**Lower half of a progressive stamping die for washer drum wrappers**

**Who and why**
- Washing machine makers need perforated wrappers, later rolled and welded into drums.
- One tool must turn coil strip into finished wrappers; the line has no room for a separate shear.
- We build 4 tools a year. The upper half, with punches, pilots and stripper, is designed afterwards to suit.

**The wrapper**
- Ferritic stainless strip, 0.5 x 605 mm, shear strength 450 MPa, oiled.
- Length 1,710 mm, at least 70 mm plain at each end.
- Holes for 3.2 mm punches, in 19 staggered rows 21 mm apart, 23.75 mm apart along a row. Up to one hole in eight may be left out.
- Each rim dimpled downwards, 1.2 mm deep and 6.5 mm across.
- One locating dimple per wrapper for the welder, 1 to 2 mm high, 250 mm off the centre line.
- Burr at most 0.05 mm.

**The press**
- 250 t, used to 2,000 kN at most; stroke 250 mm, 30 strokes a minute, shut height 650 mm.
- Bed 2,700 x 1,400 mm. DIN 650 T-slots 28 run front to back, 780 and 215 mm left and 585 and 940 mm right of centre. Slug chutes can be opened where needed.
- Feeder at the left: up to 200 mm a stroke, strip line 250 to 350 mm above the bed.
- Air at 6 bar, 24 V DC.

**Targets**
- 3 wrappers a minute.
- Mass at most 5 t, for the crane.
- 150,000 strokes between regrinds.
- The halves must not go together turned round.
- Build cost of the lower half at most €110,000.

**Our shop**
- A toolmaker with turning, milling, grinding, sheet metal, welding, printing and wire erosion (plates to 800 x 550 mm). Suppliers cast, forge, mould, heat treat, coat, wind springs and sell standard die parts.

## Design

**Nine feeds to a wrapper**

The wrapper is 1,710 mm long and the feeder gives 200 mm at most. Eight feeds would need 213.75 mm. Ten would be 171 mm, which is not a whole number of 23.75 mm hole spacings. Nine feeds of 190 mm hold exactly eight columns, and 30 strokes a minute then give 3.3 wrappers.

One pitch in nine stays plain, and the cut falls inside it. The nearest hole centres lie 81 mm and 121 mm from the cut.

The field has 8 x 19 = 152 places. Die screws and strip supports take 14 of them, leaving 138 holes. Shearing these takes 138 x π x 3.2 x 0.5 x 450 = 312 kN. With dimpling and stripping I allow 600 kN there, 90 kN at the entry and 15 kN at the cut. The press allows 2,000 kN, so everything can strike at once.

**A stack that the crane can lift**

The strip line must be about 300 mm up. A solid steel block under the dies, 2,300 x 1,100 x 220 mm, would weigh 4.4 t, and the plates above it would pass 5 t. I use a 40 mm clamping plate, 90 mm risers and a 90 mm shoe, then 25 mm backing plates and 45 mm die plates. The die face is at 290 mm. Slugs fall between the risers.

With only the full-width risers, the clear span under the field would be 701 mm. As a simple beam the shoe would sag about 0.3 mm under 600 kN. Three short risers break that span, placed clear of the slugs.

**Hard steel only where it cuts**

A fully hardened die 2 m long would cost too much and warp. Separate buttons for 138 holes would mean 138 more ground pieces and seats. I cut the holes straight into one D2 section at 60 HRC. The entry, middle and run-out plates are 42CrMo4 with nitrided faces, and the two pilot holes get M2 buttons.

The third die station is 687 x 760 mm, too big for the wire machine. I part it at x = 661 mm, just behind the last dimple seats, so the hardened section is 453 mm long.

The die holes are 3.3 mm: 0.05 mm a side, or 10% of the strip. Each has a straight land of about 2.5 mm, then widens to 6, 8 and 10 mm down through the stack. Holes keep 23 mm from screw centres, which leaves 7 mm of steel between a relief and a screw's counterbore.

**Carrying a strip with bumps underneath**

On fixed rails at die level the dimples would catch in their seats. The strip therefore travels 6 mm up, which leaves 4.8 mm under the dimples. Sixteen grooved lifters hold its edges and 22 coned pins its middle, each on a spring of about 34 N. A 150 mm idle roller leads it in at the same height.

When the die shuts, finished dimples lie in a relief 2 mm deep. Eighteen bushes receive the upper half's pilots.

**Cutting on one stroke in nine**

A blade fixed in the upper half would cut on every stroke. An air cylinder able to give 15 kN at 5 bar would need a bore of about 195 mm. So the press does the cutting and a toothed ram decides when. Normally the teeth of a bar in the upper half drop between the ram's teeth. The gaps are 20 mm deep and the ram's stroke is 18 mm. When the bar is shifted, tooth meets tooth and the ram goes down. The bar and the means to idle the field's punches for the plain pitch are not in the model yet.

A square blade would need 605 x 0.5 x 450 = 136 kN. A rake of 4 mm over 616 mm brings this to about 9 kN (t²τ / 2 tan α); I carry 15 kN. A urethane pad that reaches 1 mm lower than the blade clamps the strip first. By the end of the cut it is squeezed by 5 of its 42 mm, which at a modulus of 5.5 MPa adds 8 kN; the springs add 1 kN. The ram must be reckoned again at 18 kN.

The blade gap is 0.04 mm. The ram runs between bronze plates with 0.02 mm of play. At the cut about 68 mm of it is guided and the edge is 36 mm lower, so rocking moves the edge 0.01 + 0.02 x 36/68 = 0.021 mm. Play alone cannot close the gap below 0.019 mm; setting error and blade straightness, still to be measured, come off that.

**The welder's dimple**

Shearing the rim of a 9 mm punch tip would take 6.4 kN, so forming a dimple needs less. A cylinder pushing directly could still need a bore of up to 127 mm. Instead a cylinder slides a cam under the punch while the die is open. The cam lifts it 3 mm, to 1.4 mm above the die, and its flat takes the blow. A 63 mm cylinder at 5 bar pulls with 1,460 N, far above the 49 N of the punch spring.

**Guiding and stopping the upper half**

Six 63 mm pillars carry bought ball cages. A cage rolls half the press stroke, 125 mm. The pillars are staggered between the two sides, so a turned upper half does not fit. Twelve bushes for 40 mm pins guide close to the punches. Six stop blocks end the stroke 0.5 mm before lifters and ram would bottom.

**Making four a year**

No casting pattern or forging die pays at this number. Shoe, risers, bridge and rail are milled from plate and flat bar, which asks for round inside corners. Pillars, bushes and lifters are turned, hardened and ground, with lead-in chamfers. The perforating section is drilled and threaded soft, hardened and ground, then wire cut from one zero. Blades have plain faces for grinding. The two exit skids are sawn acetal.

Ball cages, wear plates, 6205 bearings, dowels, screws and air units are bought.

**Order of assembly**

1. Clamping plate and risers; then the shoe with its pillars and spring plugs.
2. Backing plates, cam and cylinder; lifter springs, lifters and seam punch.
3. Die plates with pressed bushes, then dowels, screws and slip-fit bushes.
4. Cut-off base, lower blade, bridge, rail and ram. The gap is set with feelers before the dowel holes are reamed together.
5. Roller, keys and stops; cages and their retainers; air units and hoses.

**Check against the brief**

- Wrapper length: met, 9 x 190 = 1,710 mm.
- Plain ends: met, 77 mm or more to the nearest drum hole's dimple; the welder's dimple must be timed to fall 135 mm from the cut, as a dimple formed one stroke earlier would lie 55 mm from it.
- Holes left out: met, 14 of 152, or 9%. Each wrapper also keeps 18 pilot holes of 5 mm, on which the buyer must be asked.
- Rim dimples: seats are 6.5 mm wide and 1.25 mm deep; the formed shape is to be tested.
- Welder's dimple: the punch stands 1.4 mm high at 250 mm off centre; the formed height is to be tested.
- Burr: to be tested, and most at risk at the cut. Play can open the gap to 0.061 mm, and the rail's bending, which must be worked out, adds to that.
- Press force: met by estimate, 708 kN with the ram at 18 kN; to be confirmed at try-out.
- Bed: met, about 2,370 x 1,205 mm over roller and gauge on 2,700 x 1,400 mm, with clamp slots at the four T-slots.
- Shut height: met, 640 of 650 mm over the pillars.
- Strip line: met, 296 mm in 250 to 350 mm.
- Feed and output: met, 190 mm and 3.3 wrappers a minute.
- Air and voltage: met, regulated to 5 bar, 24 V valve.
- Mass: met, 3.8 t of 5 t for this half alone.
- Regrind interval: to be tested.
- One way round: met, as four pillars miss by 107 mm or more.
- Cost: not costed; quotes and shop hours must be added up against €110,000. One hardened section, drum holes cut without buttons, and bought ball cages and wear plates serve it.

I accept three drawbacks. A chipped hole means regrinding the whole perforating section, and regrinding also makes the dimple seats shallower, so they need recutting. Lift pins come out only after their die plate is lifted. The lower blade comes out only after the ram.

design.py (build123d, millimetres) builds the pieces and their assembly, and ends with product, the parts list, where each made piece names the folder of its shop programs. Its other words: bodies: what moves as one, the first standing still; joins: how the copies of a body hold; joints: a tree, each at 0 in the pose drawn; holds_by: the pair that keeps a setting, or hand, or load; loose: taken away before the rest moves; stops: copies that meet at the end of a range; loops: pins that close a linkage; followers: pushed along until they touch; springs: their two ends; order: each copy with the way it comes from, and how far; show: about six seconds of the product at work; stands: false if it is held, hung or bolted down; mounted: what a wall, door or bench holds; along: threaded on before the wire is fixed; bends: pressed aside as the other moves; part_of: the larger machine; carries: the load of its use; yearly: how many are made in a year; spec: the ratings, loads, sizes and flows of such a product; harnesses: wires and cables with their ends, holds and runs, cut to length; tolerances: datums, sizes and fits that matter, by piece. Part 1 of 2:

FILE: design.py
"""Lower half of a progressive die for washer drum wrappers. The strip runs toward +x."""
from collections import namedtuple
from itertools import pairwise
from math import cos, dist, pi, radians, sin, tan

from build123d import *


def both(*places):
    """Each place and its twin on the other side of the strip's centre line."""
    return [(x, side * y) for x, y in places for side in (1, -1)]


# ISO metric threads: pitch, clearance hole, counterbore, head and key of the socket screw
Metric = namedtuple("Metric", "pitch clear cbore head key")
M = {4: Metric(0.7, 4.5, 8, 7, 3), 6: Metric(1, 6.6, 11, 10, 5), 8: Metric(1.25, 9, 15, 13, 6),
     10: Metric(1.5, 11, 18, 16, 8), 12: Metric(1.75, 13.5, 20, 18, 10), 16: Metric(2, 17.5, 26, 24, 14),
     20: Metric(2.5, 22, 33, 30, 17), 24: Metric(3, 26, 40, 36, 19), 36: Metric(4, 39, 58, 54, 27)}
Port = namedtuple("Port", "d pitch depth stud")
G14, G18 = Port(13.16, 1.337, 11, 8), Port(9.73, 0.907, 8, 6)  # ISO 228 G1/4 and G1/8
PLAY = 0.04  # running and slip fits, on the diameter
DOWEL_FIT, BUTTON_FIT, GUIDE_FIT, PILLAR_FIT, HUB_FIT = 0.02, 0.03, 0.04, 0.06, 0.08  # interference of the press fits

# Strip, 0.5 thick. A wrapper is nine pitches, one of them left plain for the cut
STRIP_W, FEED, LIFT = 605, 190, 6
CUT_GAP, RAM_PLAY = 0.04, 0.02  # 6 to 10% of the strip; the ram cannot rock the gap under 0.019

# Stack
PLATE_T, RISER_H, BACKING_T, DIE_T = 40, 90, 25, 45
SHOE_L, SHOE_W, SHOE_T, SHOE_CORNER, SHOE_BEVEL, MILL_R = 2300, 1100, 90, 20, 5, 10
SHOE_Z = PLATE_T + RISER_H
SHOE_TOP = SHOE_Z + SHOE_T
DIE_Z = SHOE_TOP + BACKING_T
DIE_TOP = DIE_Z + DIE_T

# Clamping plate and risers
PLATE_W, TOE_L, TOE_Y = 1070, 18, (400, 515)
BED_SLOT_W, BED_SLOTS = 28, both(*[(x, 490) for x in (-780, -215, 585, 940)])  # M24 bolts, DIN 650 T-slot 28
SCRAP_WINDOWS = [(260, 500, -205, 205), (-883, -803, -320, 320)]  # as all bays: x from, x to, y from, y to
RISER_W, RISER_X, RISER_SCREW_Y, RISER_CBORE = 60, (-1110, -436, 8, 769, 1110), 503, 30
SHORT_RISER_X, SHORT_RISER_L, SHORT_RISER_HOLES = 404, 325, (240, RISER_SCREW_Y)  # clear of the slugs
SHORT_RISER_Y, CENTRE_RISER_X = (PLATE_W - SHORT_RISER_L) / 2, 535  # a third one stands under the dimpling
RISER_SCREWS = ([(x, y) for x, far in zip(RISER_X, (408, 444)) for y in (far, -RISER_SCREW_Y)]
                + both((RISER_X[2], RISER_SCREW_Y), (RISER_X[3], 408), (RISER_X[4], RISER_SCREW_Y)))
SHOE_SCREWS = (RISER_SCREWS + both(*[(SHORT_RISER_X, y) for y in SHORT_RISER_HOLES])
               + [(CENTRE_RISER_X, y - SHORT_RISER_Y) for y in SHORT_RISER_HOLES])
SETTING_HOLES, TAG_HOLES = both((1037, 493)), [(-917, -502), (-846, -502)]
EYE_X, EYE_DEPTH = (-995, 995), 60  # M36 for DIN 580 eye bolts, 54 long

# Die plates
DIE_W, BACKING_ENDS = 760, (-1105, -376, 208, 895)
SPLIT_X = 661  # the third plate outsizes the wire machine, and is parted behind its last dimple seats
DIE_ENDS = sorted([*BACKING_ENDS, SPLIT_X])
EDGE_Y, SMALL_Y, GUIDE_Y, LIFTER_Y, PILOT_Y = 355, 360, 343, 310, 281  # rows along the edges
OUTER_Y, INNER_SCREW_Y, INNER_Y = 178, 135, 120  # rows under the strip
DIE_SCREWS = (both(*[(x, EDGE_Y) for x in (-1080, -702, -400, -352, -85, 183, 872)])
              + both(*[(x, INNER_SCREW_Y) for x in (-675, 448, 692)])
              + [(x, 0) for x in (-1003, -400, -352, -85, 183, 232)]
              + [(290, EDGE_Y), (545, EDGE_Y), (232, -EDGE_Y), (568, -EDGE_Y), (872, -25)])
DIE_CBORE, DIE_BEVEL, DIE_GAP = 20, 1.5, 0.4
DIE_X, DIE_L = zip(*[((a + b) / 2, b - a - DIE_GAP) for a, b in pairwise(DIE_ENDS)])
ROOM = 1  # round a backing plate and in its holes, which locate nothing
BACKING_X, BACKING_L = zip(*[((a + b) / 2, b - a - 2 * ROOM) for a, b in pairwise(BACKING_ENDS)])
BACKING_EYES = both(*[(x + offset, 230) for x in BACKING_X for offset in (-200, 200)])  # M12 lifting threads
DOWEL_D, DOWEL_DEPTH, DOWEL_VENT_D, PULL_THREAD = 12, 25, 8, 12
DIE_DOWELS = both(*[(x, SMALL_Y) for x in (-968, 130, 399, 840)])
JACK_THREAD = 20  # M10 for jack screws and lifting eyes, all round each plate's centre of mass
JACK_HOLES = (both(*[(x, SMALL_Y) for x in (-1053, -447, -424, -325, -301, 156, 742)],
                   *[(x, PILOT_Y) for x in (-1003, -400, -355, 188, 227, 815)]) + [(247, SMALL_Y)]
              + both((600, PILOT_Y)))  # this pair hangs the parted plate level
POCKET_W, POCKET_L, POCKET_DEPTH, POCKET_R = 28, 46, 20, 4
POCKETS = [(x - POCKET_W / 2, x + POCKET_W / 2, y - POCKET_L, y + POCKET_L) for x, y in both((-868, DIE_W / 2), (-543, DIE_W / 2))]
GUIDE_D, POST_D, BUSH_H = 50, 40, DIE_T - 0.2  # no bush stands over the die's face
GUIDE_BORE = POST_D + 0.05  # closes by 0.03 when pressed in
GUIDES = (both(*[(x, GUIDE_Y) for x in (-928, -490, -250, 785)])
          + [(4, GUIDE_Y), (80, -GUIDE_Y), (336, GUIDE_Y), (322, -GUIDE_Y)])
GUTTER_W, GUTTER_DEPTH, GUTTER_R = 6, 3, 2.5  # oil grooves
RISER_GUTTERS = [(-RISER_W, RISER_W, y - GUTTER_W / 2, y + GUTTER_W / 2) for y in (GUIDE_Y, -GUIDE_Y)]  # they open the guide wells' drains

# Piercing: a straight land, then a relief, and slug holes that widen from plate to plate
LAND, RELIEF_D, BACKING_SLUG_D, SHOE_SLUG_D = 3, 6, 8, 10
PILOT_X, BUTTON_D, BUTTON_BORE, PILOT_BUSH_D, PILOT_BORE = -843, 13, 5.1, 22, 5.3  # for punches and pilots of 5
BUTTONS = both((PILOT_X, PILOT_Y))
PILOTS = both(*[(PILOT_X + k * FEED, PILOT_Y) for k in range(1, 10)])
DRUM_HOLE_D, DIMPLE_D, DRAIN_D = 3.3, 6.5, 4  # for punches of 3.2
FIELD_X, FIELD_COLUMNS, FIELD_ROWS, ROW_PITCH, FIELD_KEEP_OUT = 286, 8, 19, 21, 23
COLUMN_PITCH = FEED / FIELD_COLUMNS  # the first pitch pierces, the second dimples the rims

# Lifters
LIFTERS = both(*[(x, LIFTER_Y) for x in (-808, -427, -318, -52, 141, 259, 519, 835)])
LIFT_PINS = both(*[(x, rows * ROW_PITCH) for x, rows in ((232, 5.5), (476, 8.5), (692, 8.5), (872, 5.5))],  # between rows of dimples
                 *[(x, INNER_Y) for x in (-1003, -400, -352, -85, 183)], (-755, OUTER_Y), (-545, OUTER_Y))
LIFTER_D, LIFTER_BUSH_D, LIFT_PIN_D, GROOVE_H, LIFTER_CAP = 25, 34, 18, 3, 12
CONE_Z, PIN_TIP_D, LEDGE_D, FLARE_H = DIE_T - 0.5, 4, 17, 3  # cones from under the die's face pick up a drooping strip end
LIFT_PIN_STEM = LIFT_PIN_D - 0.15
NECK_D = 2 * LIFTER_Y - STRIP_W - 1
HEAD_D, HEAD_H, SPRING_BORE, PLUG_L = 29, 18, 21, 25
LIFTER_TRAVEL, PLUG_TOP = BACKING_T - HEAD_H, SHOE_Z + PLUG_L + 2
KEEPER_STEP, KEEPER_DEPTH, KEEPER_OFFSET, KEEPER_CBORE = 2, 6, 5, 15
KEEPERS = (both(*[(x, y + LIFTER_BUSH_D / 2 + KEEPER_OFFSET) for x, y in LIFTERS[::2]])
           + both(*[(x, y + PILOT_BUSH_D / 2 + KEEPER_OFFSET) for x, y in PILOTS[::2]]))

# Pillars, staggered so that the upper half fits one way only
PILLAR_Y, PILLAR_D, PILLAR_L, RUN_OUT = 462, 63, 500, 3
PILLARS = [(x, PILLAR_Y) for x in (-825, -110, 866)] + [(x, -PILLAR_Y) for x in (-535, 105, 932)]
PILLAR_TOP, PILLAR_FOOT = SHOE_Z + PILLAR_L, PILLAR_D + PILLAR_FIT
CAGE_D, CAGE_L, BALL_D, CAGE_TRAVEL = 70, 180, 4, 125  # for ISO 9448 ball bushes of 71; half the press stroke
SEAT_D, SEAT_H, RETAINER_D, RETAINER_H, RETAINER_THREAD = 92, 15, 69, 10, 20
SINK_D = 22.4  # ISO 10642 M10
CAGE_Z, SEAT_BORE = PILLAR_TOP - CAGE_L, PILLAR_D + 0.5

# Stops, storage caps and side keys
STOPS, STOP_D, STOP_H, STOP_CBORE = both((-1062, 438), (10, 422), (1108, 438)), 70, 145, 35
CAP_D, CAP_H, SPIGOT_D, SPIGOT_L = 78, 25, 25.5, 15
KEY_D, KEY_H, KEY_SEAT, KEY_CBORE = 70, 55, 10, 22
KEYS = both((-697, (DIE_W + KEY_D) / 2))

# Entry roller, its top level with the lifted strip
ROLLER_X, ROLLER_D, ROLLER_L, ROLLER_BORE = -1126, 150, 606, 132.4
ROLLER_Z = DIE_TOP + LIFT - ROLLER_D / 2
HUB_D, HUB_L, HUB_BORE, HUB_SEAT = 136, 30, 46, 18
BEARING_BORE, BEARING_D, BEARING_W, RACE_D, AXLE_D = 25, 52, 15, 33.6, 32  # 6205
AXLE_SHOULDER = ROLLER_L / 2 - HUB_SEAT
HOUSING_D, JOURNAL_D = BEARING_D - 0.02, BEARING_BORE - 0.015  # near N7 and g7, as the outer ring turns
ARM_Y, ARM_W, ARM_H, ARM_ENDS, ARM_JAW, SLIT = 305, 34, 25, (-1190, -955), 37, 2
ARM_SCREWS, CLAMP_X, ARM_CBORE = both((-1030, ARM_Y + ARM_W / 2), (-988, ARM_Y + ARM_W / 2)), -1164, 11
ARM_KNEE, ARM_SOLE = DIE_ENDS[0] - 1 - ROLLER_X, DIE_TOP - ROLLER_Z
SPACER_L, SPACER_BORE = ARM_Y - AXLE_SHOULDER - BEARING_W, BEARING_BORE + 0.2
DIE_BAY = (DIE_ENDS[0] - 20, -1026, -ARM_Y, ARM_Y)
SHOE_BAYS = [(-1170, -1040, -310, 310), (-1170, -1104, -350, 350)]  # for roller and arms

# Cut-off station
CUT_ENDS, CUT_W, CUT_FLANGE, CUT_X = (DIE_ENDS[-1], 1095), 790, 35, 965
BLADE_L, BLADE_W, LOWER_BLADE_H, RAKE, BLADE_BEVEL, BACK_OFF, BLADE_SEAT = 616, 40, 25, 4, 3, 0.3, 5
BLADE_RAMP_L, BLADE_RAMP_H = 15, 2.5  # leads the dimples out of their bay and over the lower blade
LOWER_BLADE_X, UPPER_BLADE_X = CUT_X - BLADE_W / 2, CUT_X + BLADE_W / 2
TUNNEL_H, TUNNEL_W, BRIDGE_T, RAM_STROKE, SIDE_ROOM = 12, 612, 30, 18, 0.5
RAM_X, RAM_W, RAM_T, TOOTH_W, END_TOOTH_W, TOOTH_H, TOOTH_PITCH, TEETH = 975, 80, 57, 26, 35, 20, 63, 11
RAM_L, RAM_Z = CUT_W, DIE_TOP + BRIDGE_T + RAM_STROKE
TOOTH_SIDES = [END_TOOTH_W - RAM_L / 2, *[(k - TEETH // 2) * TOOTH_PITCH + side * TOOTH_W / 2 for k in range(TEETH) for side in (-1, 1)],
               RAM_L / 2 - END_TOOTH_W]
TOOTH_GAPS = [(-RAM_W, RAM_W, near, far) for near, far in zip(TOOTH_SIDES[::2], TOOTH_SIDES[1::2])]
RAIL_W, RAIL_H = CUT_ENDS[1] - RAM_X - RAM_W / 2 - SIDE_ROOM, RAM_STROKE + RAM_T
RAIL_X = CUT_ENDS[1] - RAIL_W / 2
WEAR_T, WEAR_L, WEAR_Y = 10, 240, (200, -200)  # the ram runs between four bronze plates, let into wall and rail
WEAR_HOLES, WEAR_SUNK, WEAR_SINK_D, WEAR_THREAD = (90, -90), 1, 17.92, 14  # ISO 10642 M8
WEAR_SEAT, WEAR_END = RAM_W / 2 + WEAR_T, WEAR_Y[0] + WEAR_L / 2 + MILL_R
WEAR_BAY, WEAR_SCREW_Y = (RAM_X - WEAR_SEAT, RAM_X + WEAR_SEAT, -WEAR_END, WEAR_END), [y + v for y in WEAR_Y for v in WEAR_HOLES]
BASE_T, UPPER_BLADE_H = BACKING_T + DIE_T, BRIDGE_T - TUNNEL_H + RAM_STROKE + BLADE_SEAT
PAD_X, PAD_W, PAD_L, PAD_H = CUT_X - 13, 20, 600, UPPER_BLADE_H + 1  # urethane, 70 Shore A: it clamps the strip ahead of the blade
SEAT_BAY = (PAD_X - PAD_W / 2 - SIDE_ROOM, CUT_X + BLADE_W, -RAM_L / 2 - 20, RAM_L / 2 + 20)  # the cut presses the blade against its rear flank
SKIDS, SKID_L, SKID_W, SKID_H, SKID_ANGLE = both((CUT_ENDS[1], 168)), 90, 30, 30, 30  # they carry the wrapper clear of the blade
SKID_SCREW_X, SOFT_GRIP, SOFT_THREAD, SOFT_CBORE, WASHER_T = (-10, -28), 13, 15, 13, 1.6  # M6 screws of skids and pad
SKID_SCREWS = [(x + u, y) for x, y in SKIDS for u in SKID_SCREW_X]
EXIT_BAY = (CUT_X - BLADE_W, CUT_ENDS[1] + 2 * CUT_FLANGE, -BLADE_L / 2 - MILL_R, BLADE_L / 2 + MILL_R)
DIMPLE_BAY, DIMPLE_ROOM = (SPLIT_X - 20, CUT_X, -200, 200), 2  # finished dimples, 1.2 deep, lie in it when the die shuts
# With the ram lifted out, the lower blade and its screws come up through this window
BLADE_SLOT = (RAM_X - RAM_W / 2 + SIDE_ROOM, CUT_X + BLADE_W + SIDE_ROOM, -BLADE_L / 2 - 6, BLADE_L / 2 + 6)
BLADE_SCREW_Y = [k * 2 * TOOTH_PITCH for k in range(-2, 3)]
PAD_SCREWS = [(PAD_X, y) for y in BLADE_SCREW_Y]
LOWER_CBORE, UPPER_CBORE, RAIL_CBORE, BRIDGE_CBORE, BASE_SEAT = 11, 17, 32, 13, 28
RAIL_SCREWS, RAIL_DOWELS, RAIL_DOWEL_DEPTH = both((1060, 350), (1060, 118)), both((1050, 268)), 14
BASE_SCREWS = both((1112, 315), (1112, 362), (918, 348))
BASE_DOWELS, BRIDGE_DOWELS, BRIDGE_SCREWS = both((1035, 345)), both((1010, 376)), both((952, 378), (1076, 378))
BOLTS, RAM_HANDLING = both((RAM_X, sum(TOOTH_SIDES[-2:]) / 2)), both((RAM_X, 4.5 * TOOTH_PITCH))
BOLT_D, BOLT_L, BOLT_THREAD, WELL_D, WELL_DEPTH = 16, 120, 18, 38, 32  # ISO 7379
WELL_Z = DIE_TOP - WELL_DEPTH

# Seam punch: once a wrapper an air-driven cam raises it, to form the dimple by which the welder finds the seam end
CAM_X, CAM_W, CAM_STROKE, CAM_RISE, CAM_NOSE, CAM_RAMP, CAM_R = 640, 25, 30, 3, 26, 12, 6
CAM_VALLEY = (CAM_NOSE + CAM_RAMP, 60)  # the punch idles here until the cylinder pulls the nose under it
PUNCH_Y, PUNCH_D, PUNCH_HEAD_D, PUNCH_HEAD_H, PUNCH_WELL_D, PUNCH_WELL = 250, 12, 19.94, 10, 20, 30  # guided at stem and head
PUNCH_HEEL = [(10, 0), (PUNCH_HEAD_D, 2)]  # a cone that rides up the ramp
CAM_Y, CAM_L, CAM_H = PUNCH_Y - CAM_VALLEY[0] - 6, 184, BACKING_T - 2 * PLAY
CAM_SLOT = (CAM_X - CAM_W / 2, CAM_X + CAM_W / 2, CAM_Y - 3, DIE_W / 2 + 20)  # the cylinder's bumpers halt the cam short of its end
PUNCH_Z, PUNCH_L = SHOE_TOP + CAM_H - CAM_RISE, DIE_T + CAM_RISE / 2
CYLINDER_Y, CYLINDER_Z, CYLINDER_W, CYLINDER_L = 455, SHOE_TOP + BACKING_T / 2, 75, 79
CYLINDER_HOLES, ROD_D, ROD_OUT, ROD_THREAD, ROD_PITCH, PORT_Y = 56.5, 16, 8, 22, 1.25, (8, 71)  # ISO 21287, bore 63
NUT_H, COUPLER_D, COUPLER_L, COUPLER_THREAD, STALK_D, STALK_L, KNOB_D, KNOB_L = 6, 20, 20, 18, 10, 8, 16, 6
COUPLER_Y = CYLINDER_Y - CAM_STROKE - ROD_OUT - NUT_H
# The coupler's knob floats in a T-slot of the cam's tail, so the rod takes no side load
FLOAT, END_PLAY, KNOB_Y = 0.5, 0.1, COUPLER_Y - COUPLER_L - STALK_L - CAM_Y
T_FLANK = [(KNOB_D / 2 + FLOAT, KNOB_Y - KNOB_L - END_PLAY), *[(d / 2 + FLOAT, KNOB_Y + END_PLAY) for d in (KNOB_D, STALK_D)],
           (STALK_D / 2 + FLOAT, CAM_L + 2)]
T_SLOT = T_FLANK + [(-x, y) for x, y in reversed(T_FLANK)]
FOOT_T, FOOT_THREAD, FOOT_X = 12, 18, (-40, 68)
SOLE_THREAD, SOLE_SCREWS = 21, [(55, 12), (55, 68)]
FOOT_DROP = CYLINDER_W / 2 + 1 + FOOT_T
CYLINDER_BAY = (CAM_X + FOOT_X[0] - 4, CAM_X + FOOT_X[1] + 2, CYLINDER_Y - 24, SHOE_W / 2 + 20)
GAUGE_D, GAUGE_REACH, SWITCH_AT, SWITCH_L = 80, 60, (-15, 45, CYLINDER_W / 2), 25  # the switch reports the punch raised
BLOCK_T, BLOCK_H, GAUGE_Z, PASSAGE_D, PASSAGE_Y = 20, 40, 12, 5, 9  # the gauge's block, on the cylinder's rear threads
BLOCK_SCREWS = [(side * CYLINDER_HOLES / 2, CYLINDER_HOLES / 2) for side in (1, -1)]

# Regulator, valve and junction box, in a bay of the shoe's far edge
BAY_Y, UNIT_Z, UNIT_THREAD = 500, 180, 12
VALVE_BAY = (32, 378, BAY_Y, SHOE_W / 2 + 20)
COVER_X, COVER_L, COVER_W, COVER_H, COVER_T, COVER_HOLE = 172, 256, 38, 80, 3, 20
REGULATOR_X, VALVE_X, BOX_X, VALVE_T, VALVE_H, BOX_H = 68, 246, 335, 32, 40, 56
REGULATOR_HOLES, VALVE_HOLES, BOX_HOLES = [(-15, -16), (15, -16)], [(-34, 0), (34, 0)], [(-22, 0), (22, 0)]  # x, z
COVER_SCREWS = [(x0 + x, UNIT_Z + z) for x0, holes in ((REGULATOR_X, REGULATOR_HOLES), (VALVE_X, VALVE_HOLES)) for x, z in holes]
UNIT_SCREWS = COVER_SCREWS + [(BOX_X + x, UNIT_Z + z) for x, z in BOX_HOLES]
VALVE_PORT_Y, VALVE_PORT_X = 20, (-12, 12)
HOSE_D, FITTING_L, ELBOW_H = 8, 20, 29

# Coil springs: wire, outside diameter, active coils, free and fitted length
Coil = namedtuple("Coil", "wire outer coils free fitted")
CAGE_SPRING = Coil(4.5, 73, 12, 250, CAGE_Z - SHOE_TOP - SEAT_H)
LIFTER_SPRING = Coil(2, 20, 12, 85, DIE_Z - HEAD_H - PLUG_TOP)
RAM_SPRING = Coil(4.5, 35, 10, 115, RAM_Z + BLADE_SEAT - WELL_Z)
PUNCH_SPRING = Coil(1.8, 18, 4, 28, DIE_Z + PUNCH_WELL - PUNCH_Z - PUNCH_HEAD_H)

# Hole tables. A row without a depth goes through; "below" rows start at the underside.
Holes = namedtuple("Holes", "places d depth cbore tap fit below", defaults=(None, None, False, False, False))


def screw_holes(places, size, sunk, below=False):
    return Holes(places, M[size].clear, cbore=(M[size].cbore, sunk), below=below)


def dowel_seats(places, depth=DOWEL_DEPTH):
    """A step keeps the dowel from walking down; it is drawn from above by its thread."""
    return [Holes(places, DOWEL_VENT_D), Holes(places, DOWEL_D, depth, fit=True)]


def station(x, ends=DIE_ENDS):
    return sum(x > end for end in ends[1:-1])


def about(x0, table, where=lambda x, y: True):
    """The holes of a table that lie in one piece, measured from x0."""
    rows = [row._replace(places=[(x - x0, y) for x, y in row.places if where(x, y)]) for row in table]
    return [row for row in rows if row.places]


GRID = [(FIELD_X + (i + j % 2 / 2) * COLUMN_PITCH, (j - FIELD_ROWS // 2) * ROW_PITCH)
        for j in range(FIELD_ROWS) for i in range(FIELD_COLUMNS)]
DRUM_HOLES = [(x, y) for x, y in GRID if all(dist((x + fed, y), p) > FIELD_KEEP_OUT for fed in (0, FEED) for p in DIE_SCREWS + LIFT_PINS)]
DIMPLES = [(x + FEED, y) for x, y in DRUM_HOLES]
# A groove in the backing plate leads the oil of each row of dimple seats to a hole under the last one
DIMPLE_ROWS = {y: [u for u, v in DIMPLES if v == y] for x, y in DIMPLES}
GUTTERS = [(min(row) - GUTTER_W / 2, max(row), y - GUTTER_W / 2, y + GUTTER_W / 2) for y, row in DIMPLE_ROWS.items()]
OUTLETS = BUTTONS + PILOTS + DRUM_HOLES + [(max(row), y) for y, row in DIMPLE_ROWS.items()]  # for slugs and oil

PLATE_HOLES = [Holes(SHOE_SCREWS, 20, tap=True)]
RISER_HOLES = [Holes(sorted({(0, y) for x, y in RISER_SCREWS}), M[20].clear)]
SHORT_HOLES = [Holes([(0, y - SHORT_RISER_Y) for y in SHORT_RISER_HOLES], M[20].clear)]
SHOE_HOLES = [
    screw_holes(SHOE_SCREWS, 20, RISER_CBORE), Holes(PILLARS, PILLAR_D, fit=True),
    Holes(DIE_SCREWS + BASE_SCREWS + STOPS, 16, 36, tap=True), Holes(ARM_SCREWS + TAG_HOLES, 10, 20, tap=True),
    *dowel_seats(DIE_DOWELS + BASE_DOWELS), Holes(SETTING_HOLES, 20),
    Holes(KEYS, KEY_D, KEY_SEAT, fit=True), Holes(KEYS, 20, 42, tap=True),
    Holes(LIFTERS + LIFT_PINS, 24, PLUG_L + 10, tap=True, below=True), Holes(LIFTERS + LIFT_PINS, SPRING_BORE),
    Holes(GUIDES, SHOE_SLUG_D, cbore=(POST_D + 2, 40)), Holes(OUTLETS, SHOE_SLUG_D)]
BACKING_TABLE = [
    Holes(DIE_SCREWS, M[16].clear), Holes(ARM_SCREWS, M[10].clear), Holes(DIE_DOWELS, DOWEL_D + ROOM), Holes(BACKING_EYES, 12, tap=True),
    Holes(GUIDES, POST_D + 3 * ROOM), Holes(LIFTERS + LIFT_PINS, HEAD_D + 3 * ROOM), Holes(OUTLETS, BACKING_SLUG_D)]
DIE_TABLE = [
    Holes(DIE_DOWELS, DOWEL_D, fit=True), Holes(GUIDES, GUIDE_D, fit=True), Holes(BUTTONS, BUTTON_D, fit=True),
    Holes([(CAM_X, PUNCH_Y)], PUNCH_D, cbore=(PUNCH_WELL_D, PUNCH_WELL), fit=True, below=True),
    screw_holes(DIE_SCREWS, 16, DIE_CBORE), Holes(ARM_SCREWS, M[10].clear),
    Holes(JACK_HOLES, 10, cbore=(M[10].clear, DIE_T - JACK_THREAD), tap=True, below=True),
    Holes(KEEPERS, 6, 20, cbore=(KEEPER_CBORE, KEEPER_DEPTH), tap=True),
    Holes(LIFTERS, LIFTER_BUSH_D, fit=True), Holes(LIFT_PINS, LIFT_PIN_D, fit=True), Holes(PILOTS, PILOT_BUSH_D, fit=True),
    Holes(DRUM_HOLES, RELIEF_D, DIE_T - LAND, below=True), Holes(DRUM_HOLES, DRUM_HOLE_D, 2 * LAND, fit=True)]
BACKING_HOLES = [about(x0, BACKING_TABLE, lambda x, y: station(x, BACKING_ENDS) == n) for n, x0 in enumerate(BACKING_X)]
DIE_HOLES = [about(x0, DIE_TABLE, lambda x, y: station(x) == n) for n, x0 in enumerate(DIE_X)]
BASE_HOLES = about(RAM_X, [
    screw_holes(BASE_SCREWS, 16, BASE_T - BASE_SEAT), Holes(BASE_DOWELS, DOWEL_D, fit=True), *dowel_seats(BRIDGE_DOWELS),
    Holes(BRIDGE_SCREWS, 12, 24, tap=True), Holes(BOLTS, 12, WELL_DEPTH + 22, cbore=(WELL_D, WELL_DEPTH), tap=True),
    Holes([(LOWER_BLADE_X, y) for y in BLADE_SCREW_Y], 10, LOWER_BLADE_H + 20, tap=True), Holes(SKID_SCREWS, 6, LOWER_BLADE_H + SOFT_THREAD, tap=True)])
BRIDGE_HOLES = about(RAM_X, [
    screw_holes(BRIDGE_SCREWS, 12, BRIDGE_CBORE), Holes(BRIDGE_DOWELS, DOWEL_D, fit=True), *dowel_seats(RAIL_DOWELS, RAIL_DOWEL_DEPTH),
    Holes(RAIL_SCREWS, 16, 24, tap=True), Holes(BOLTS, WELL_D)])
RAIL_HOLES = about(RAIL_X, [screw_holes(RAIL_SCREWS, 16, RAIL_CBORE), Holes(RAIL_DOWELS, DOWEL_D, fit=True)])
RAM_HOLES = about(RAM_X, [
    Holes(BOLTS, BOLT_D + 0.5, cbore=(M[16].cbore, RAM_Z + RAM_T - WELL_Z - BOLT_L)), Holes(RAM_HANDLING, 12, 16, tap=True),
    Holes([(UPPER_BLADE_X, y) for y in BLADE_SCREW_Y], 10, BLADE_SEAT + 20, tap=True, below=True),
    Holes(PAD_SCREWS, 6, BLADE_SEAT + SOFT_THREAD, tap=True, below=True)])
PAD_HOLES = [Holes([(0, y) for y in BLADE_SCREW_Y], M[6].clear, cbore=(SOFT_CBORE, PAD_H - SOFT_GRIP), below=True)]
SKID_HOLES = [Holes([(x, 0) for x in SKID_SCREW_X], M[6].clear, cbore=(SOFT_CBORE, SKID_H - SOFT_GRIP))]
LOWER_BLADE_HOLES = [screw_holes([(0, y) for y in BLADE_SCREW_Y], 10, LOWER_CBORE)]
UPPER_BLADE_HOLES = [screw_holes([(0, y) for y in BLADE_SCREW_Y], 10, UPPER_CBORE, below=True)]

UP = (Align.CENTER, Align.CENTER, Align.MIN)
DOWN = (Align.CENTER, Align.CENTER, Align.MAX)
ON_WALL = (Align.CENTER, Align.MIN, Align.CENTER)
FLIPPED = (180, 0, 0)
ABOVE, BELOW, BEHIND, LEFT, RIGHT = (0, 0, 1), (0, 0, -1), (0, 1, 0), (-1, 0, 0), (1, 0, 0)

# Air ports: the thread, the middle of the mouth and the way out
CYLINDER_PORTS = [(G18, (-CYLINDER_W / 2, y, 0), LEFT) for y in PORT_Y]
BLOCK_PORTS = [(G18, (-CYLINDER_W / 2, PASSAGE_Y, GAUGE_Z), LEFT), (G14, (0, BLOCK_T, GAUGE_Z), BEHIND)]
REGULATOR_PORTS = [(G14, (0, VALVE_PORT_Y, -25), BELOW), (G14, (0, VALVE_PORT_Y, 25), ABOVE), (G14, (0, VALVE_T, 0), BEHIND)]  # in, out, gauge
VALVE_PORTS = [(G14, (0, VALVE_PORT_Y, VALVE_H / 2), ABOVE), *[(G14, (x, VALVE_PORT_Y, -VALVE_H / 2), BELOW) for x in VALVE_PORT_X]]


# Features

def tapped(size, depth, pitch=None):
    """Threads at the current places; a blind one is drilled three pitches deeper."""
    pitch = pitch or M[size].pitch
    Hole(size / 2, depth)
    if depth:
        Hole((size - pitch) / 2, depth + 3 * pitch)


def drill(table, top):
    """Cuts a hole table into a plate that lies between z = 0 and top."""
    for row in table:
        with Locations(*[Location((x, y, 0), FLIPPED) if row.below else (x, y, top) for x, y in row.places]):
            if row.cbore:
                CounterBoreHole(row.d / 2, row.cbore[0] / 2, row.cbore[1], row.depth or top)
            if row.tap:
                tapped(row.d, row.depth)
            elif not row.cbore:
                Hole(row.d / 2, row.depth or top)


def pocket(bay, floor=0, x0=0, radius=MILL_R):
    """Mills the rectangle (x from, x to, y from, y to) down to a floor."""
    left, right, near, far = bay
    with BuildSketch(Plane.XY.offset(floor)) as outline:
        with Locations(((left + right) / 2 - x0, (near + far) / 2)):
            RectangleRounded(right - left, far - near, radius)
    extrude(outline.sketch, 2 * SHOE_T, mode=Mode.SUBTRACT)


def turned(*profile):
    """A piece revolved about z from the corners (diameter, z) of its section."""
    with BuildPart() as piece:
        with BuildSketch(Plane.XZ):
            Polygon(*[(d / 2, z) for d, z in profile], align=None)
        revolve(axis=Axis.Z)
    return piece.part


def ring(bore, d, height):
    return turned((bore, 0), (d, 0), (d, height), (bore, height))


def barrel(d, z0, z1, edge=1):
    """The corners of one diameter, chamfered at both ends."""
    return [(d - 2 * edge, z0), (d, z0 + edge), (d, z1 - edge), (d - 2 * edge, z1)]


def lead_in(d):
    """The corners of a 15 degree lead-in at z = 0."""
    return [(d - 1.6, 0), (d, 3)]


# Die set

def make_clamping_plate():
    with BuildPart() as piece:
        with BuildSketch() as outline:
            Rectangle(SHOE_L, PLATE_W)
            with Locations(*both((SHOE_L / 2, sum(TOE_Y) / 2))):
                Rectangle(2 * TOE_L, TOE_Y[1] - TOE_Y[0])
            fillet([v for v in outline.vertices() if round(v.X) == SHOE_L / 2 and abs(v.Y) < PLATE_W / 2 - 1], MILL_R)
            for x, y in BED_SLOTS:
                SlotCenterPoint((x, 1.1 * y), (x, y), BED_SLOT_W, mode=Mode.SUBTRACT)
        extrude(amount=PLATE_T)
        for bay in SCRAP_WINDOWS:
            pocket(bay)
        drill(PLATE_HOLES, PLATE_T)
    return piece.part


def make_riser(length=PLATE_W, holes=RISER_HOLES, gutters=RISER_GUTTERS):
    with BuildPart() as piece:
        Box(RISER_W, length, RISER_H, align=UP)
        for bay in gutters:
            pocket(bay, RISER_H - GUTTER_DEPTH, radius=GUTTER_R)
        drill(holes, RISER_H)
    return piece.part


def make_short_riser():
    return make_riser(SHORT_RISER_L, SHORT_HOLES, [])


def make_shoe():
    with BuildPart() as piece:
        Box(SHOE_L, SHOE_W, SHOE_T, align=UP)
        chamfer(piece.edges().filter_by(Axis.Z), SHOE_CORNER)
        chamfer(piece.edges().group_by(Axis.Z)[-1], SHOE_BEVEL)
        for bay in (*SHOE_BAYS, VALVE_BAY):
            pocket(bay)
        floor = CYLINDER_Z - FOOT_DROP - SHOE_Z
        pocket(CYLINDER_BAY, floor)
        with Locations(*[(CAM_X + x, CYLINDER_Y + y, floor) for x, y in SOLE_SCREWS]):
            tapped(10, SOLE_THREAD)
        with Locations(*[Location((x, BAY_Y, z - SHOE_Z), (90, 0, 0)) for x, z in UNIT_SCREWS]):
            tapped(4, UNIT_THREAD)
        with Locations(*[Location((x, y, SHOE_T / 2), (90, 0, 0)) for x, y in both(*[(x, SHOE_W / 2) for x in EYE_X])]):
            tapped(36, EYE_DEPTH)
        drill(SHOE_HOLES, SHOE_T)
    return piece.part


def make_pillar():
    with BuildPart() as piece:
        add(turned((0, 0), *lead_in(PILLAR_FOOT), (PILLAR_FOOT, SHOE_T), (PILLAR_D - 1, SHOE_T), (PILLAR_D - 1, SHOE_T + RUN_OUT),
                   (PILLAR_D, SHOE_T + RUN_OUT), *barrel(PILLAR_D, 0, PILLAR_L, 2)[2:], (0, PILLAR_L)))
        with Locations((0, 0, PILLAR_L)):
            tapped(10, RETAINER_THREAD)
    return piece.part


def make_spring_seat():
    return turned((SEAT_BORE, 0), *barrel(SEAT_D, 0, SEAT_H), (SEAT_BORE, SEAT_H))


def make_cage_retainer():
    hole = M[10].clear
    return turned((hole, 0), *barrel(RETAINER_D, 0, RETAINER_H), (SINK_D, RETAINER_H), (hole, RETAINER_H - (SINK_D - hole) / 2))


def post(d, height, screw, sunk):
    """A round block with a counterbored hole."""
    with BuildPart() as piece:
        Cylinder(d / 2, height, align=UP)
        chamfer(piece.edges().filter_by(GeomType.CIRCLE), 1)
        drill([screw_holes([(0, 0)], screw, sunk)], height)
    return piece.part


def make_stop_block():
    return post(STOP_D, STOP_H, 16, STOP_CBORE)


def make_side_key():
    return post(KEY_D - PLAY, KEY_H, 20, KEY_CBORE)


def make_storage_cap():
    return turned((0, -SPIGOT_L), *barrel(SPIGOT_D, -SPIGOT_L, 0)[:2], (SPIGOT_D, 0), *barrel(CAP_D, 0, CAP_H, 2), (0, CAP_H))


# Die stations

def backing_plate(n):
    with BuildPart() as piece:
        Box(BACKING_L[n], DIE_W - 2 * ROOM, BACKING_T, align=UP)
        if n == 0:
            pocket(DIE_BAY, x0=BACKING_X[n])
        if n == 2:
            pocket(CAM_SLOT, x0=BACKING_X[n], radius=CAM_R - 1)
            for bay in GUTTERS:
                pocket(bay, BACKING_T - GUTTER_DEPTH, BACKING_X[n], GUTTER_R)
        drill(BACKING_HOLES[n], BACKING_T)
    return piece.part


def die_plate(n):
    with BuildPart() as piece:
        Box(DIE_L[n], DIE_W, DIE_T, align=UP)
        chamfer(piece.edges().group_by(Axis.Z)[-1], DIE_BEVEL)
        if n == 0:
            pocket(DIE_BAY, x0=DIE_X[n])
            for bay in POCKETS:
                pocket(bay, DIE_T - POCKET_DEPTH, DIE_X[n], POCKET_R)
        if n == 3:
            pocket(DIMPLE_BAY, DIE_T - DIMPLE_ROOM, DIE_X[n])
        drill(DIE_HOLES[n], DIE_T)
    return piece.part


def make_entry_backing():
    return backing_plate(0)


def make_middle_backing():
    return backing_plate(1)


def make_perforating_backing():
    return backing_plate(2)


def make_entry_die():
    return die_plate(0)


def make_middle_die():
    return die_plate(1)


def make_perforating_die():
    with BuildPart() as piece:
        add(die_plate(2))
        with Locations(*[(x - DIE_X[2], y, DIE_T - LAND) for x, y in DRUM_HOLES]):  # the reliefs end in the drill's point
            Cone(RELIEF_D / 2, 0, 0.18 * RELIEF_D, align=UP, mode=Mode.SUBTRACT)
        with Locations(*[(x - DIE_X[2], y, DIE_T) for x, y in DIMPLES]):  # drilled through, to drain the oil
            CounterSinkHole(DRAIN_D / 2, DIMPLE_D / 2, DIE_T, 90)
    return piece.part


def make_runout_die():
    return die_plate(3)


def make_guide_bush():
    d = GUIDE_D + GUIDE_FIT
    return turned((GUIDE_BORE, 0), *lead_in(d), (d, BUSH_H), (GUIDE_BORE + 3, BUSH_H), (GUIDE_BORE, BUSH_H - 1.5))


def passage(bore, top):
    """The inside of a button or bush: land and relief."""
    return [(bore, top), (bore, top - LAND), (RELIEF_D, top - LAND), (RELIEF_D, 0)]


def kept(d):
    """The outside of a slip-fit bush, with the step that its keeper screw bears on."""
    step, neck = DIE_T - KEEPER_DEPTH, d - 2 * KEEPER_STEP
    return [*lead_in(d - PLAY), (d - PLAY, step), (neck, step), (neck, BUSH_H)]


def make_die_button():
    d = BUTTON_D + BUTTON_FIT
    return turned(*lead_in(d), (d, DIE_T), *passage(BUTTON_BORE, DIE_T))


def make_pilot_bush():
    return turned(*kept(PILOT_BUSH_D), *passage(PILOT_BORE, BUSH_H))


def make_lifter_bush():
    return turned((LIFTER_D, 0.5), (LIFTER_D + 1, 0), *kept(LIFTER_BUSH_D), (LIFTER_D, BUSH_H))


def make_guide_lifter():
    d, ledge = LIFTER_D - PLAY, DIE_T + LIFT
    roof = ledge + GROOVE_H
    top = roof + LIFTER_CAP
    return turned((0, -HEAD_H), (HEAD_D, -HEAD_H), (HEAD_D, 0), (d, 0), (d, CONE_Z), (LEDGE_D, ledge), (NECK_D, ledge),
                  (NECK_D, roof), (LEDGE_D, roof), (d, roof + FLARE_H), *barrel(d, 0, top, 2)[2:], (0, top))


def make_lift_pin():
    d, top = LIFT_PIN_STEM, DIE_T + LIFT
    return turned((0, -HEAD_H), (HEAD_D, -HEAD_H), (HEAD_D, 0), (d, 0), (d, CONE_Z), (PIN_TIP_D, top), (0, top))


def make_seam_punch():
    d = PUNCH_D - PLAY
    return turned((0, 0), *PUNCH_HEEL, *barrel(PUNCH_HEAD_D, 0, PUNCH_HEAD_H, 0.5)[2:], (d, PUNCH_HEAD_H),
                  *barrel(d, 0, PUNCH_L, CAM_RISE / 2)[2:], (0, PUNCH_L))


def cam_outline():
    with BuildSketch() as outline:
        Rectangle(CAM_W - 0.5, CAM_L, align=(Align.CENTER, Align.MIN))
        fillet(outline.vertices().group_by(Axis.Y)[0], CAM_R)
    return outline.sketch


def make_cam():
    low = CAM_H - CAM_RISE
    with BuildPart() as piece:
        extrude(cam_outline(), CAM_H)
        with BuildSketch(Plane.YZ):
            Polygon((CAM_NOSE, CAM_H), (CAM_VALLEY[0], low), (CAM_VALLEY[1], low), (CAM_VALLEY[1], CAM_H), align=None)
        extrude(amount=CAM_W, both=True, mode=Mode.SUBTRACT)
        with Locations((0, CAM_VALLEY[0], CAM_H)):  # oil groove from the tail to the ramp
            Box(GUTTER_W, CAM_L, CAM_RISE / 2, align=(Align.CENTER, Align.MIN, Align.MAX), mode=Mode.SUBTRACT)
        with BuildSketch():
            Polygon(*T_SLOT, align=None)
        extrude(amount=CAM_H, mode=Mode.SUBTRACT)
    return piece.part


def coil(spring):
    return ring(spring.outer - 2 * spring.wire, spring.outer, spring.fitted)


def make_cage_spring():
    return coil(CAGE_SPRING)


def make_lifter_spring():
    return coil(LIFTER_SPRING)


def make_ram_spring():
    return coil(RAM_SPRING)


def make_punch_spring():
    return coil(PUNCH_SPRING)


# Cut-off station; base, bridge and ram have their origin under the ram's middle

def make_cutoff_base():
    left, right = (x - RAM_X for x in CUT_ENDS)
    with BuildPart() as piece:
        with Locations((left, 0)):
            Box(right - left, CUT_W, BASE_T, align=(Align.MIN, Align.CENTER, Align.MIN))
            Box(right - left + CUT_FLANGE, CUT_W, BASE_T - LOWER_BLADE_H, align=(Align.MIN, Align.CENTER, Align.MIN))
        pocket(EXIT_BAY, BASE_T - LOWER_BLADE_H, RAM_X)
        pocket(DIMPLE_BAY, BASE_T - DIMPLE_ROOM, RAM_X)
        drill(BASE_HOLES, BASE_T)
    return piece.part


def make_bridge():
    left, right = (x - RAM_X for x in CUT_ENDS)
    with BuildPart() as piece:
        with Locations((left, 0)):
            Box(right - left, CUT_W, BRIDGE_T, align=(Align.MIN, Align.CENTER, Align.MIN))
            Box(-RAM_W / 2 - SIDE_ROOM - left, CUT_W, BRIDGE_T + RAIL_H, align=(Align.MIN, Align.CENTER, Align.MIN))
        Box(4 * right, TUNNEL_W, TUNNEL_H, align=UP, mode=Mode.SUBTRACT)
        pocket(BLADE_SLOT, x0=RAM_X, radius=5)
        pocket(WEAR_BAY, BRIDGE_T, RAM_X)
        with Locations(*[Location((-WEAR_SEAT, y, BRIDGE_T + RAIL_H / 2), (0, 90, 0)) for y in WEAR_SCREW_Y]):
            tapped(8, WEAR_THREAD)
        drill(BRIDGE_HOLES, BRIDGE_T)
    return piece.part


def make_guide_rail():
    with BuildPart() as piece:
        Box(RAIL_W, CUT_W, RAIL_H, align=UP)
        pocket(WEAR_BAY, x0=RAIL_X)
        with Locations(*[Location((WEAR_BAY[1] - RAIL_X, y, RAIL_H / 2), (0, -90, 0)) for y in WEAR_SCREW_Y]):
            tapped(8, WEAR_THREAD)
        drill(RAIL_HOLES, RAIL_H)
    return piece.part


def make_toothed_ram():
    with BuildPart() as piece:
        Box(RAM_W - RAM_PLAY, RAM_L, RAM_T + TOOTH_H, align=UP)
        for gap in TOOTH_GAPS:
            pocket(gap, RAM_T)
        with Locations((SEAT_BAY[0] - RAM_X, 0)):
            Box(SEAT_BAY[1] - SEAT_BAY[0], RAM_L, BLADE_SEAT, align=(Align.MIN, Align.CENTER, Align.MIN), mode=Mode.SUBTRACT)
        drill(RAM_HOLES, RAM_T)
    return piece.part


def make_pressure_pad():
    with BuildPart() as piece:
        Box(PAD_W, PAD_L, PAD_H, align=UP)
        drill(PAD_HOLES, PAD_H)
    return piece.part


def make_exit_skid():
    """Origin under its rear end."""
    with BuildPart() as piece:
        with BuildSketch(Plane.XZ):
            Polygon((-SKID_L, 0), (0, 0), (0, SKID_H), (SKID_H / tan(radians(SKID_ANGLE)) - SKID_L, SKID_H), align=None)
        extrude(amount=SKID_W / 2, both=True)
        drill(SKID_HOLES, SKID_H)
    return piece.part


def make_lower_blade():
    with BuildPart() as piece:
        with BuildSketch(Plane.XZ):  # backed off under the land
            back, edge = -BLADE_W / 2, BLADE_W / 2 - CUT_GAP
            Polygon((back, 0), (edge - BACK_OFF, 0), (edge, LOWER_BLADE_H - LAND), (edge, LOWER_BLADE_H),
                    (back + BLADE_RAMP_L, LOWER_BLADE_H), (back, LOWER_BLADE_H - BLADE_RAMP_H), align=None)
        extrude(amount=BLADE_L / 2, both=True)
        drill(LOWER_BLADE_HOLES, LOWER_BLADE_H)
    return piece.part


# The upper blade's underside is raked along the edge and bevelled away from it
BLADE_FACE = Plane((-BLADE_W / 2, -BLADE_L / 2, 0), z_dir=(-BLADE_BEVEL / BLADE_W, -RAKE / BLADE_L, 1))


def make_upper_blade():
    with BuildPart() as piece:
        Box(BLADE_W, BLADE_L, UPPER_BLADE_H, align=UP)
        drill(UPPER_BLADE_HOLES, UPPER_BLADE_H)
        split(bisect_by=BLADE_FACE)
    return piece.part


# Entry roller

def arm_outline():
    tip, tail = (x - ROLLER_X for x in ARM_ENDS)
    with BuildSketch(Plane.XZ) as side:
        Polygon((tip, -ARM_JAW), (ARM_KNEE, -ARM_JAW), (ARM_KNEE, ARM_SOLE), (tail, ARM_SOLE),
                (tail, ARM_SOLE + ARM_H), (tip, ARM_SOLE + ARM_H), align=None)
        fillet(side.vertices().group_by(Axis.X)[0], MILL_R)
        with Locations((ARM_KNEE, ARM_SOLE - MILL_R)):  # cutter relief, clear of the die's corner
            Circle(MILL_R, mode=Mode.SUBTRACT)
    return side.sketch


def make_roller_arm():
    """Origin on the axle, which a screw across the slit clamps; the same piece serves both sides."""
    top = ARM_SOLE + ARM_H
    with BuildPart() as piece:
        extrude(arm_outline(), ARM_W / 2, both=True)
        with Locations(Plane.XZ):
            Hole(BEARING_BORE / 2)
        Box(ROLLER_X - ARM_ENDS[0], ARM_W, SLIT, align=(Align.MAX, Align.CENTER, Align.CENTER), mode=Mode.SUBTRACT)
        with Locations(*[(x - ROLLER_X, 0, top) for x in (CLAMP_X, *[x for x, y in ARM_SCREWS[::2]])]):
            CounterBoreHole(M[10].clear / 2, M[10].cbore / 2, ARM_CBORE, top)
        with Locations((CLAMP_X - ROLLER_X, 0, 0)):
            tapped(10, None)
    return piece.part


def make_roller_tube():
    end, seat = ROLLER_L / 2, ROLLER_L / 2 - HUB_L
    return turned(*barrel(ROLLER_D, -end, end), (HUB_D, end), (HUB_D, seat), (ROLLER_BORE, seat),
                  (ROLLER_BORE, -seat), (HUB_D, -seat), (HUB_D, -end))


def make_roller_hub():
    d, seat = HUB_D + HUB_FIT, HUB_L - HUB_SEAT
    return turned((HUB_BORE, 0), *lead_in(d), (d, HUB_L), (HOUSING_D, HUB_L), (HOUSING_D, seat), (HUB_BORE, seat))


def make_roller_axle():
    ends = barrel(JOURNAL_D, -ARM_Y - ARM_W, ARM_Y + ARM_W)
    return turned((0, -ARM_Y - ARM_W), *ends[:2], (JOURNAL_D, -AXLE_SHOULDER), (AXLE_D, -AXLE_SHOULDER),
                  (AXLE_D, AXLE_SHOULDER), (JOURNAL_D, AXLE_SHOULDER), *ends[2:], (0, ARM_Y + ARM_W))


def make_axle_spacer():
    return ring(SPACER_BORE, AXLE_D, SPACER_L)


# Air mountings

def make_cylinder_foot():
    """Origin on the rod's axis, in the cylinder's front face."""
    with BuildPart() as piece:
        with BuildSketch(Plane.YZ.offset(FOOT_X[0])):
            Polygon((-FOOT_T, -FOOT_DROP), (CYLINDER_L, -FOOT_DROP), (CYLINDER_L, FOOT_T - FOOT_DROP),
                    (0, FOOT_T - FOOT_DROP), (0, CYLINDER_W / 2), (-FOOT_T, CYLINDER_W / 2), align=None)
        extrude(amount=FOOT_X[1] - FOOT_X[0])
        with Locations(Plane.XZ):
            Hole(CAM_W / 2)
            with GridLocations(CYLINDER_HOLES, CYLINDER_HOLES, 2, 2):
                Hole(M[8].clear / 2)
        with Locations(*SOLE_SCREWS):
            Hole(M[10].clear / 2)
    return piece.part


def make_gauge_block():
    """Origin on the rod's axis, in the cylinder's rear face."""
    with BuildPart() as piece:
        with Locations((0, 0, CYLINDER_W / 2)):
            Box(CYLINDER_W, BLOCK_T, BLOCK_H, align=(Align.CENTER, Align.MIN, Align.MAX))
        for port, mouth, out in BLOCK_PORTS:
            with Locations(Plane(mouth, z_dir=out)):
                tapped(port.d, port.depth, port.pitch)
                if port is G18:
                    Hole(PASSAGE_D / 2, CYLINDER_W / 2)
        with Locations(Plane.XZ), Locations(*BLOCK_SCREWS):
            Hole(M[8].clear / 2)
    return piece.part


def make_valve_cover():
    """Origin on the outside corner of the bend."""
    with BuildPart() as piece:
        with BuildSketch(Plane.YZ):
            with BuildLine():
                FilletPolyline((COVER_T / 2, -COVER_H - 5), (COVER_T / 2, -COVER_T / 2), (COVER_W + 5, -COVER_T / 2), radius=1.5 * COVER_T)
            trace(line_width=COVER_T)
            Rectangle(COVER_W, COVER_H, align=(Align.MIN, Align.MAX), mode=Mode.INTERSECT)
        extrude(amount=COVER_L / 2, both=True)
        with Locations(Plane.XZ), Locations(*[(x - COVER_X, z - SHOE_TOP) for x, z in COVER_SCREWS]):
            Hole(M[4].clear / 2)
        with Locations(*[(x - COVER_X, COVER_T + VALVE_PORT_Y) for x in (REGULATOR_X, VALVE_X)]):
            Hole(COVER_HOLE / 2)
    return piece.part


# Bought parts

def hex_socket(across, top, depth):
    with BuildSketch(Plane.XY.offset(top)) as socket:
        RegularPolygon(across / 2, 6, major_radius=False)
    extrude(socket.sketch, -depth, mode=Mode.SUBTRACT)


def make_screw(size, length):
    with BuildPart() as piece:
        Cylinder(M[size].head / 2, size, align=UP)
        chamfer(piece.edges().group_by(Axis.Z)[-1], size / 10)
        Cylinder(size / 2, length, align=DOWN)
        hex_socket(M[size].key, size, 0.55 * size)
    return piece.part


def socketed(key, *profile):
    """A turned fastener with a hexagon socket in its top."""
    with BuildPart() as piece:
        add(turned((0, profile[0][1]), *profile, (0, profile[-1][1])))
        hex_socket(key, profile[-1][1], 0.6 * key)
    return piece.part


def make_keeper_screw():
    return socketed(4, (6, -12), (6, 0), (13.6, 0), (13.6, 1.2), (10, 1.2), (6, 3.3))


def make_sunk_screw(size, length, head):
    return socketed(M[size - 2].key, (size, -length), (size, (size - head) / 2), (head, 0))


def make_washer():
    return ring(6.4, 12, WASHER_T)


def make_spring_plug():
    return socketed(12, (24, -PLUG_L), (24, 0))


def make_stripper_bolt():
    return socketed(8, (12, -BOLT_THREAD), (12, 0), (BOLT_D, 0), (BOLT_D, BOLT_L), (24, BOLT_L), (24, BOLT_L + 11))


def make_dowel(length):
    return turned((0, 0), *barrel(DOWEL_D + DOWEL_FIT, 0, length, 1.2), (6, length), (6, length - PULL_THREAD), (0, length - PULL_THREAD))


def make_wear_plate():
    """Origin in the middle of the sliding face."""
    with BuildPart() as piece:
        Box(RAIL_H, WEAR_L, WEAR_T, align=DOWN)
        with Locations(*[(0, y) for y in WEAR_HOLES]):
            CounterSinkHole(M[8].clear / 2, WEAR_SINK_D / 2 + WEAR_SUNK, WEAR_T, 90)
    return piece.part


def make_bearing_ring(bore, d):
    return ring(bore, d, BEARING_W)


def make_ball_cage():
    with BuildPart() as piece:
        Cylinder(CAGE_D / 2, CAGE_L, align=UP)
        rows = [Location((0, 0, (k + 0.5) * CAGE_L / 12), 7.5 + k % 2 * 7.5) for k in range(12)]
        with Locations(*rows), PolarLocations((PILLAR_D + BALL_D) / 2, 16):
            Sphere(BALL_D / 2, rotation=(0, 0, 180))
        Hole((PILLAR_D + PLAY) / 2)  # the balls roll on the pillar with 0.01 of preload
    return piece.part


def make_rod_nut():
    with BuildPart() as piece:
        with BuildSketch():
            RegularPolygon(9, 6, major_radius=False)
            Circle(6, mode=Mode.SUBTRACT)
        extrude(amount=NUT_H)
    return piece.part


def make_rod_coupler():
    knob = COUPLER_L + STALK_L
    with BuildPart() as piece:
        add(turned((0, COUPLER_THREAD), (12, COUPLER_THREAD), (12, 0), (COUPLER_D, 0), (COUPLER_D, COUPLER_L), (STALK_D, COUPLER_L),
                   (STALK_D, knob), (KNOB_D, knob), (KNOB_D, knob + KNOB_L), (0, knob + KNOB_L)))
        Box(17, 2 * COUPLER_D, knob + KNOB_L, align=UP, mode=Mode.INTERSECT)  # spanner flats
    return piece.part


def ports(table):
    for port, mouth, out in table:
        with Locations(Plane(mouth, z_dir=out)):
            Hole(port.d / 2, port.depth)


def wall_holes(places):
    with Locations(Plane.XZ), Locations(*places):
        Hole(M[4].clear / 2)

def make_cylinder_body():
    with BuildPart() as piece:
        Box(CYLINDER_W, CYLINDER_L, CYLINDER_W, align=ON_WALL)
        chamfer(piece.edges().filter_by(Axis.Y), 4)
        with Locations((-15, 0, CYLINDER_W / 2), (15, 0, CYLINDER_W / 2)):  # switch grooves
            Box(6, CYLINDER_L, 8, align=ON_WALL, mode=Mode.SUBTRACT)
        with Locations(SWITCH_AT):  # reed switch
            Box(6, SWITCH_L, 14, align=ON_WALL)
        with Locations(Plane.XZ):
            Hole((ROD_D + PLAY) / 2, 2 * CAM_STROKE)
        with Locations(Plane.XZ, Plane.XZ.offset(-CYLINDER_L)), GridLocations(CYLINDER_HOLES, CYLINDER_HOLES, 2, 2):
            Hole(4, FOOT_THREAD)
        ports(CYLINDER_PORTS)
    return piece.part


def make_cylinder_rod():
    tip = ROD_OUT + ROD_THREAD
    return turned((0, -2 * CAM_STROKE), (ROD_D, -2 * CAM_STROKE), (ROD_D, ROD_OUT), (12, ROD_OUT), (12, tip), (0, tip))


def make_gauge_case():
    """Origin in the port's mouth; the stem lies along y and the dial looks up."""
    with BuildPart() as piece:
        with Locations(Location((0, 0, 0), (-90, 0, 0))):
            Cylinder(G14.d / 2, G14.stud, align=DOWN)
            Box(17, 17, GAUGE_REACH, align=UP)
        with Locations((0, GAUGE_REACH, 20)):
            Cylinder(GAUGE_D / 2, 32, align=DOWN)
            Hole(GAUGE_D / 2 - 3, 5)
        with Locations((0, GAUGE_REACH, 15)):  # needle arbor
            Cylinder(1.5, 3, align=UP)
    return piece.part


def make_gauge_dial():
    with BuildPart() as piece:
        Cylinder(GAUGE_D / 2 - 3, 1, align=UP)
        Hole(1.5)
        with Locations((0, 0, 1)), PolarLocations(GAUGE_D / 2 - 9, 11, -45, 270, endpoint=True):
            Box(7, 1.2, 0.8, mode=Mode.SUBTRACT)
    return piece.part


def make_gauge_needle():
    with BuildPart() as piece:
        with BuildSketch():
            Polygon((-18, -2), (28, -0.6), (28, 0.6), (-18, 2), align=None)
            Circle(4)
        extrude(amount=2)
        Hole(1.5)
    return piece.part
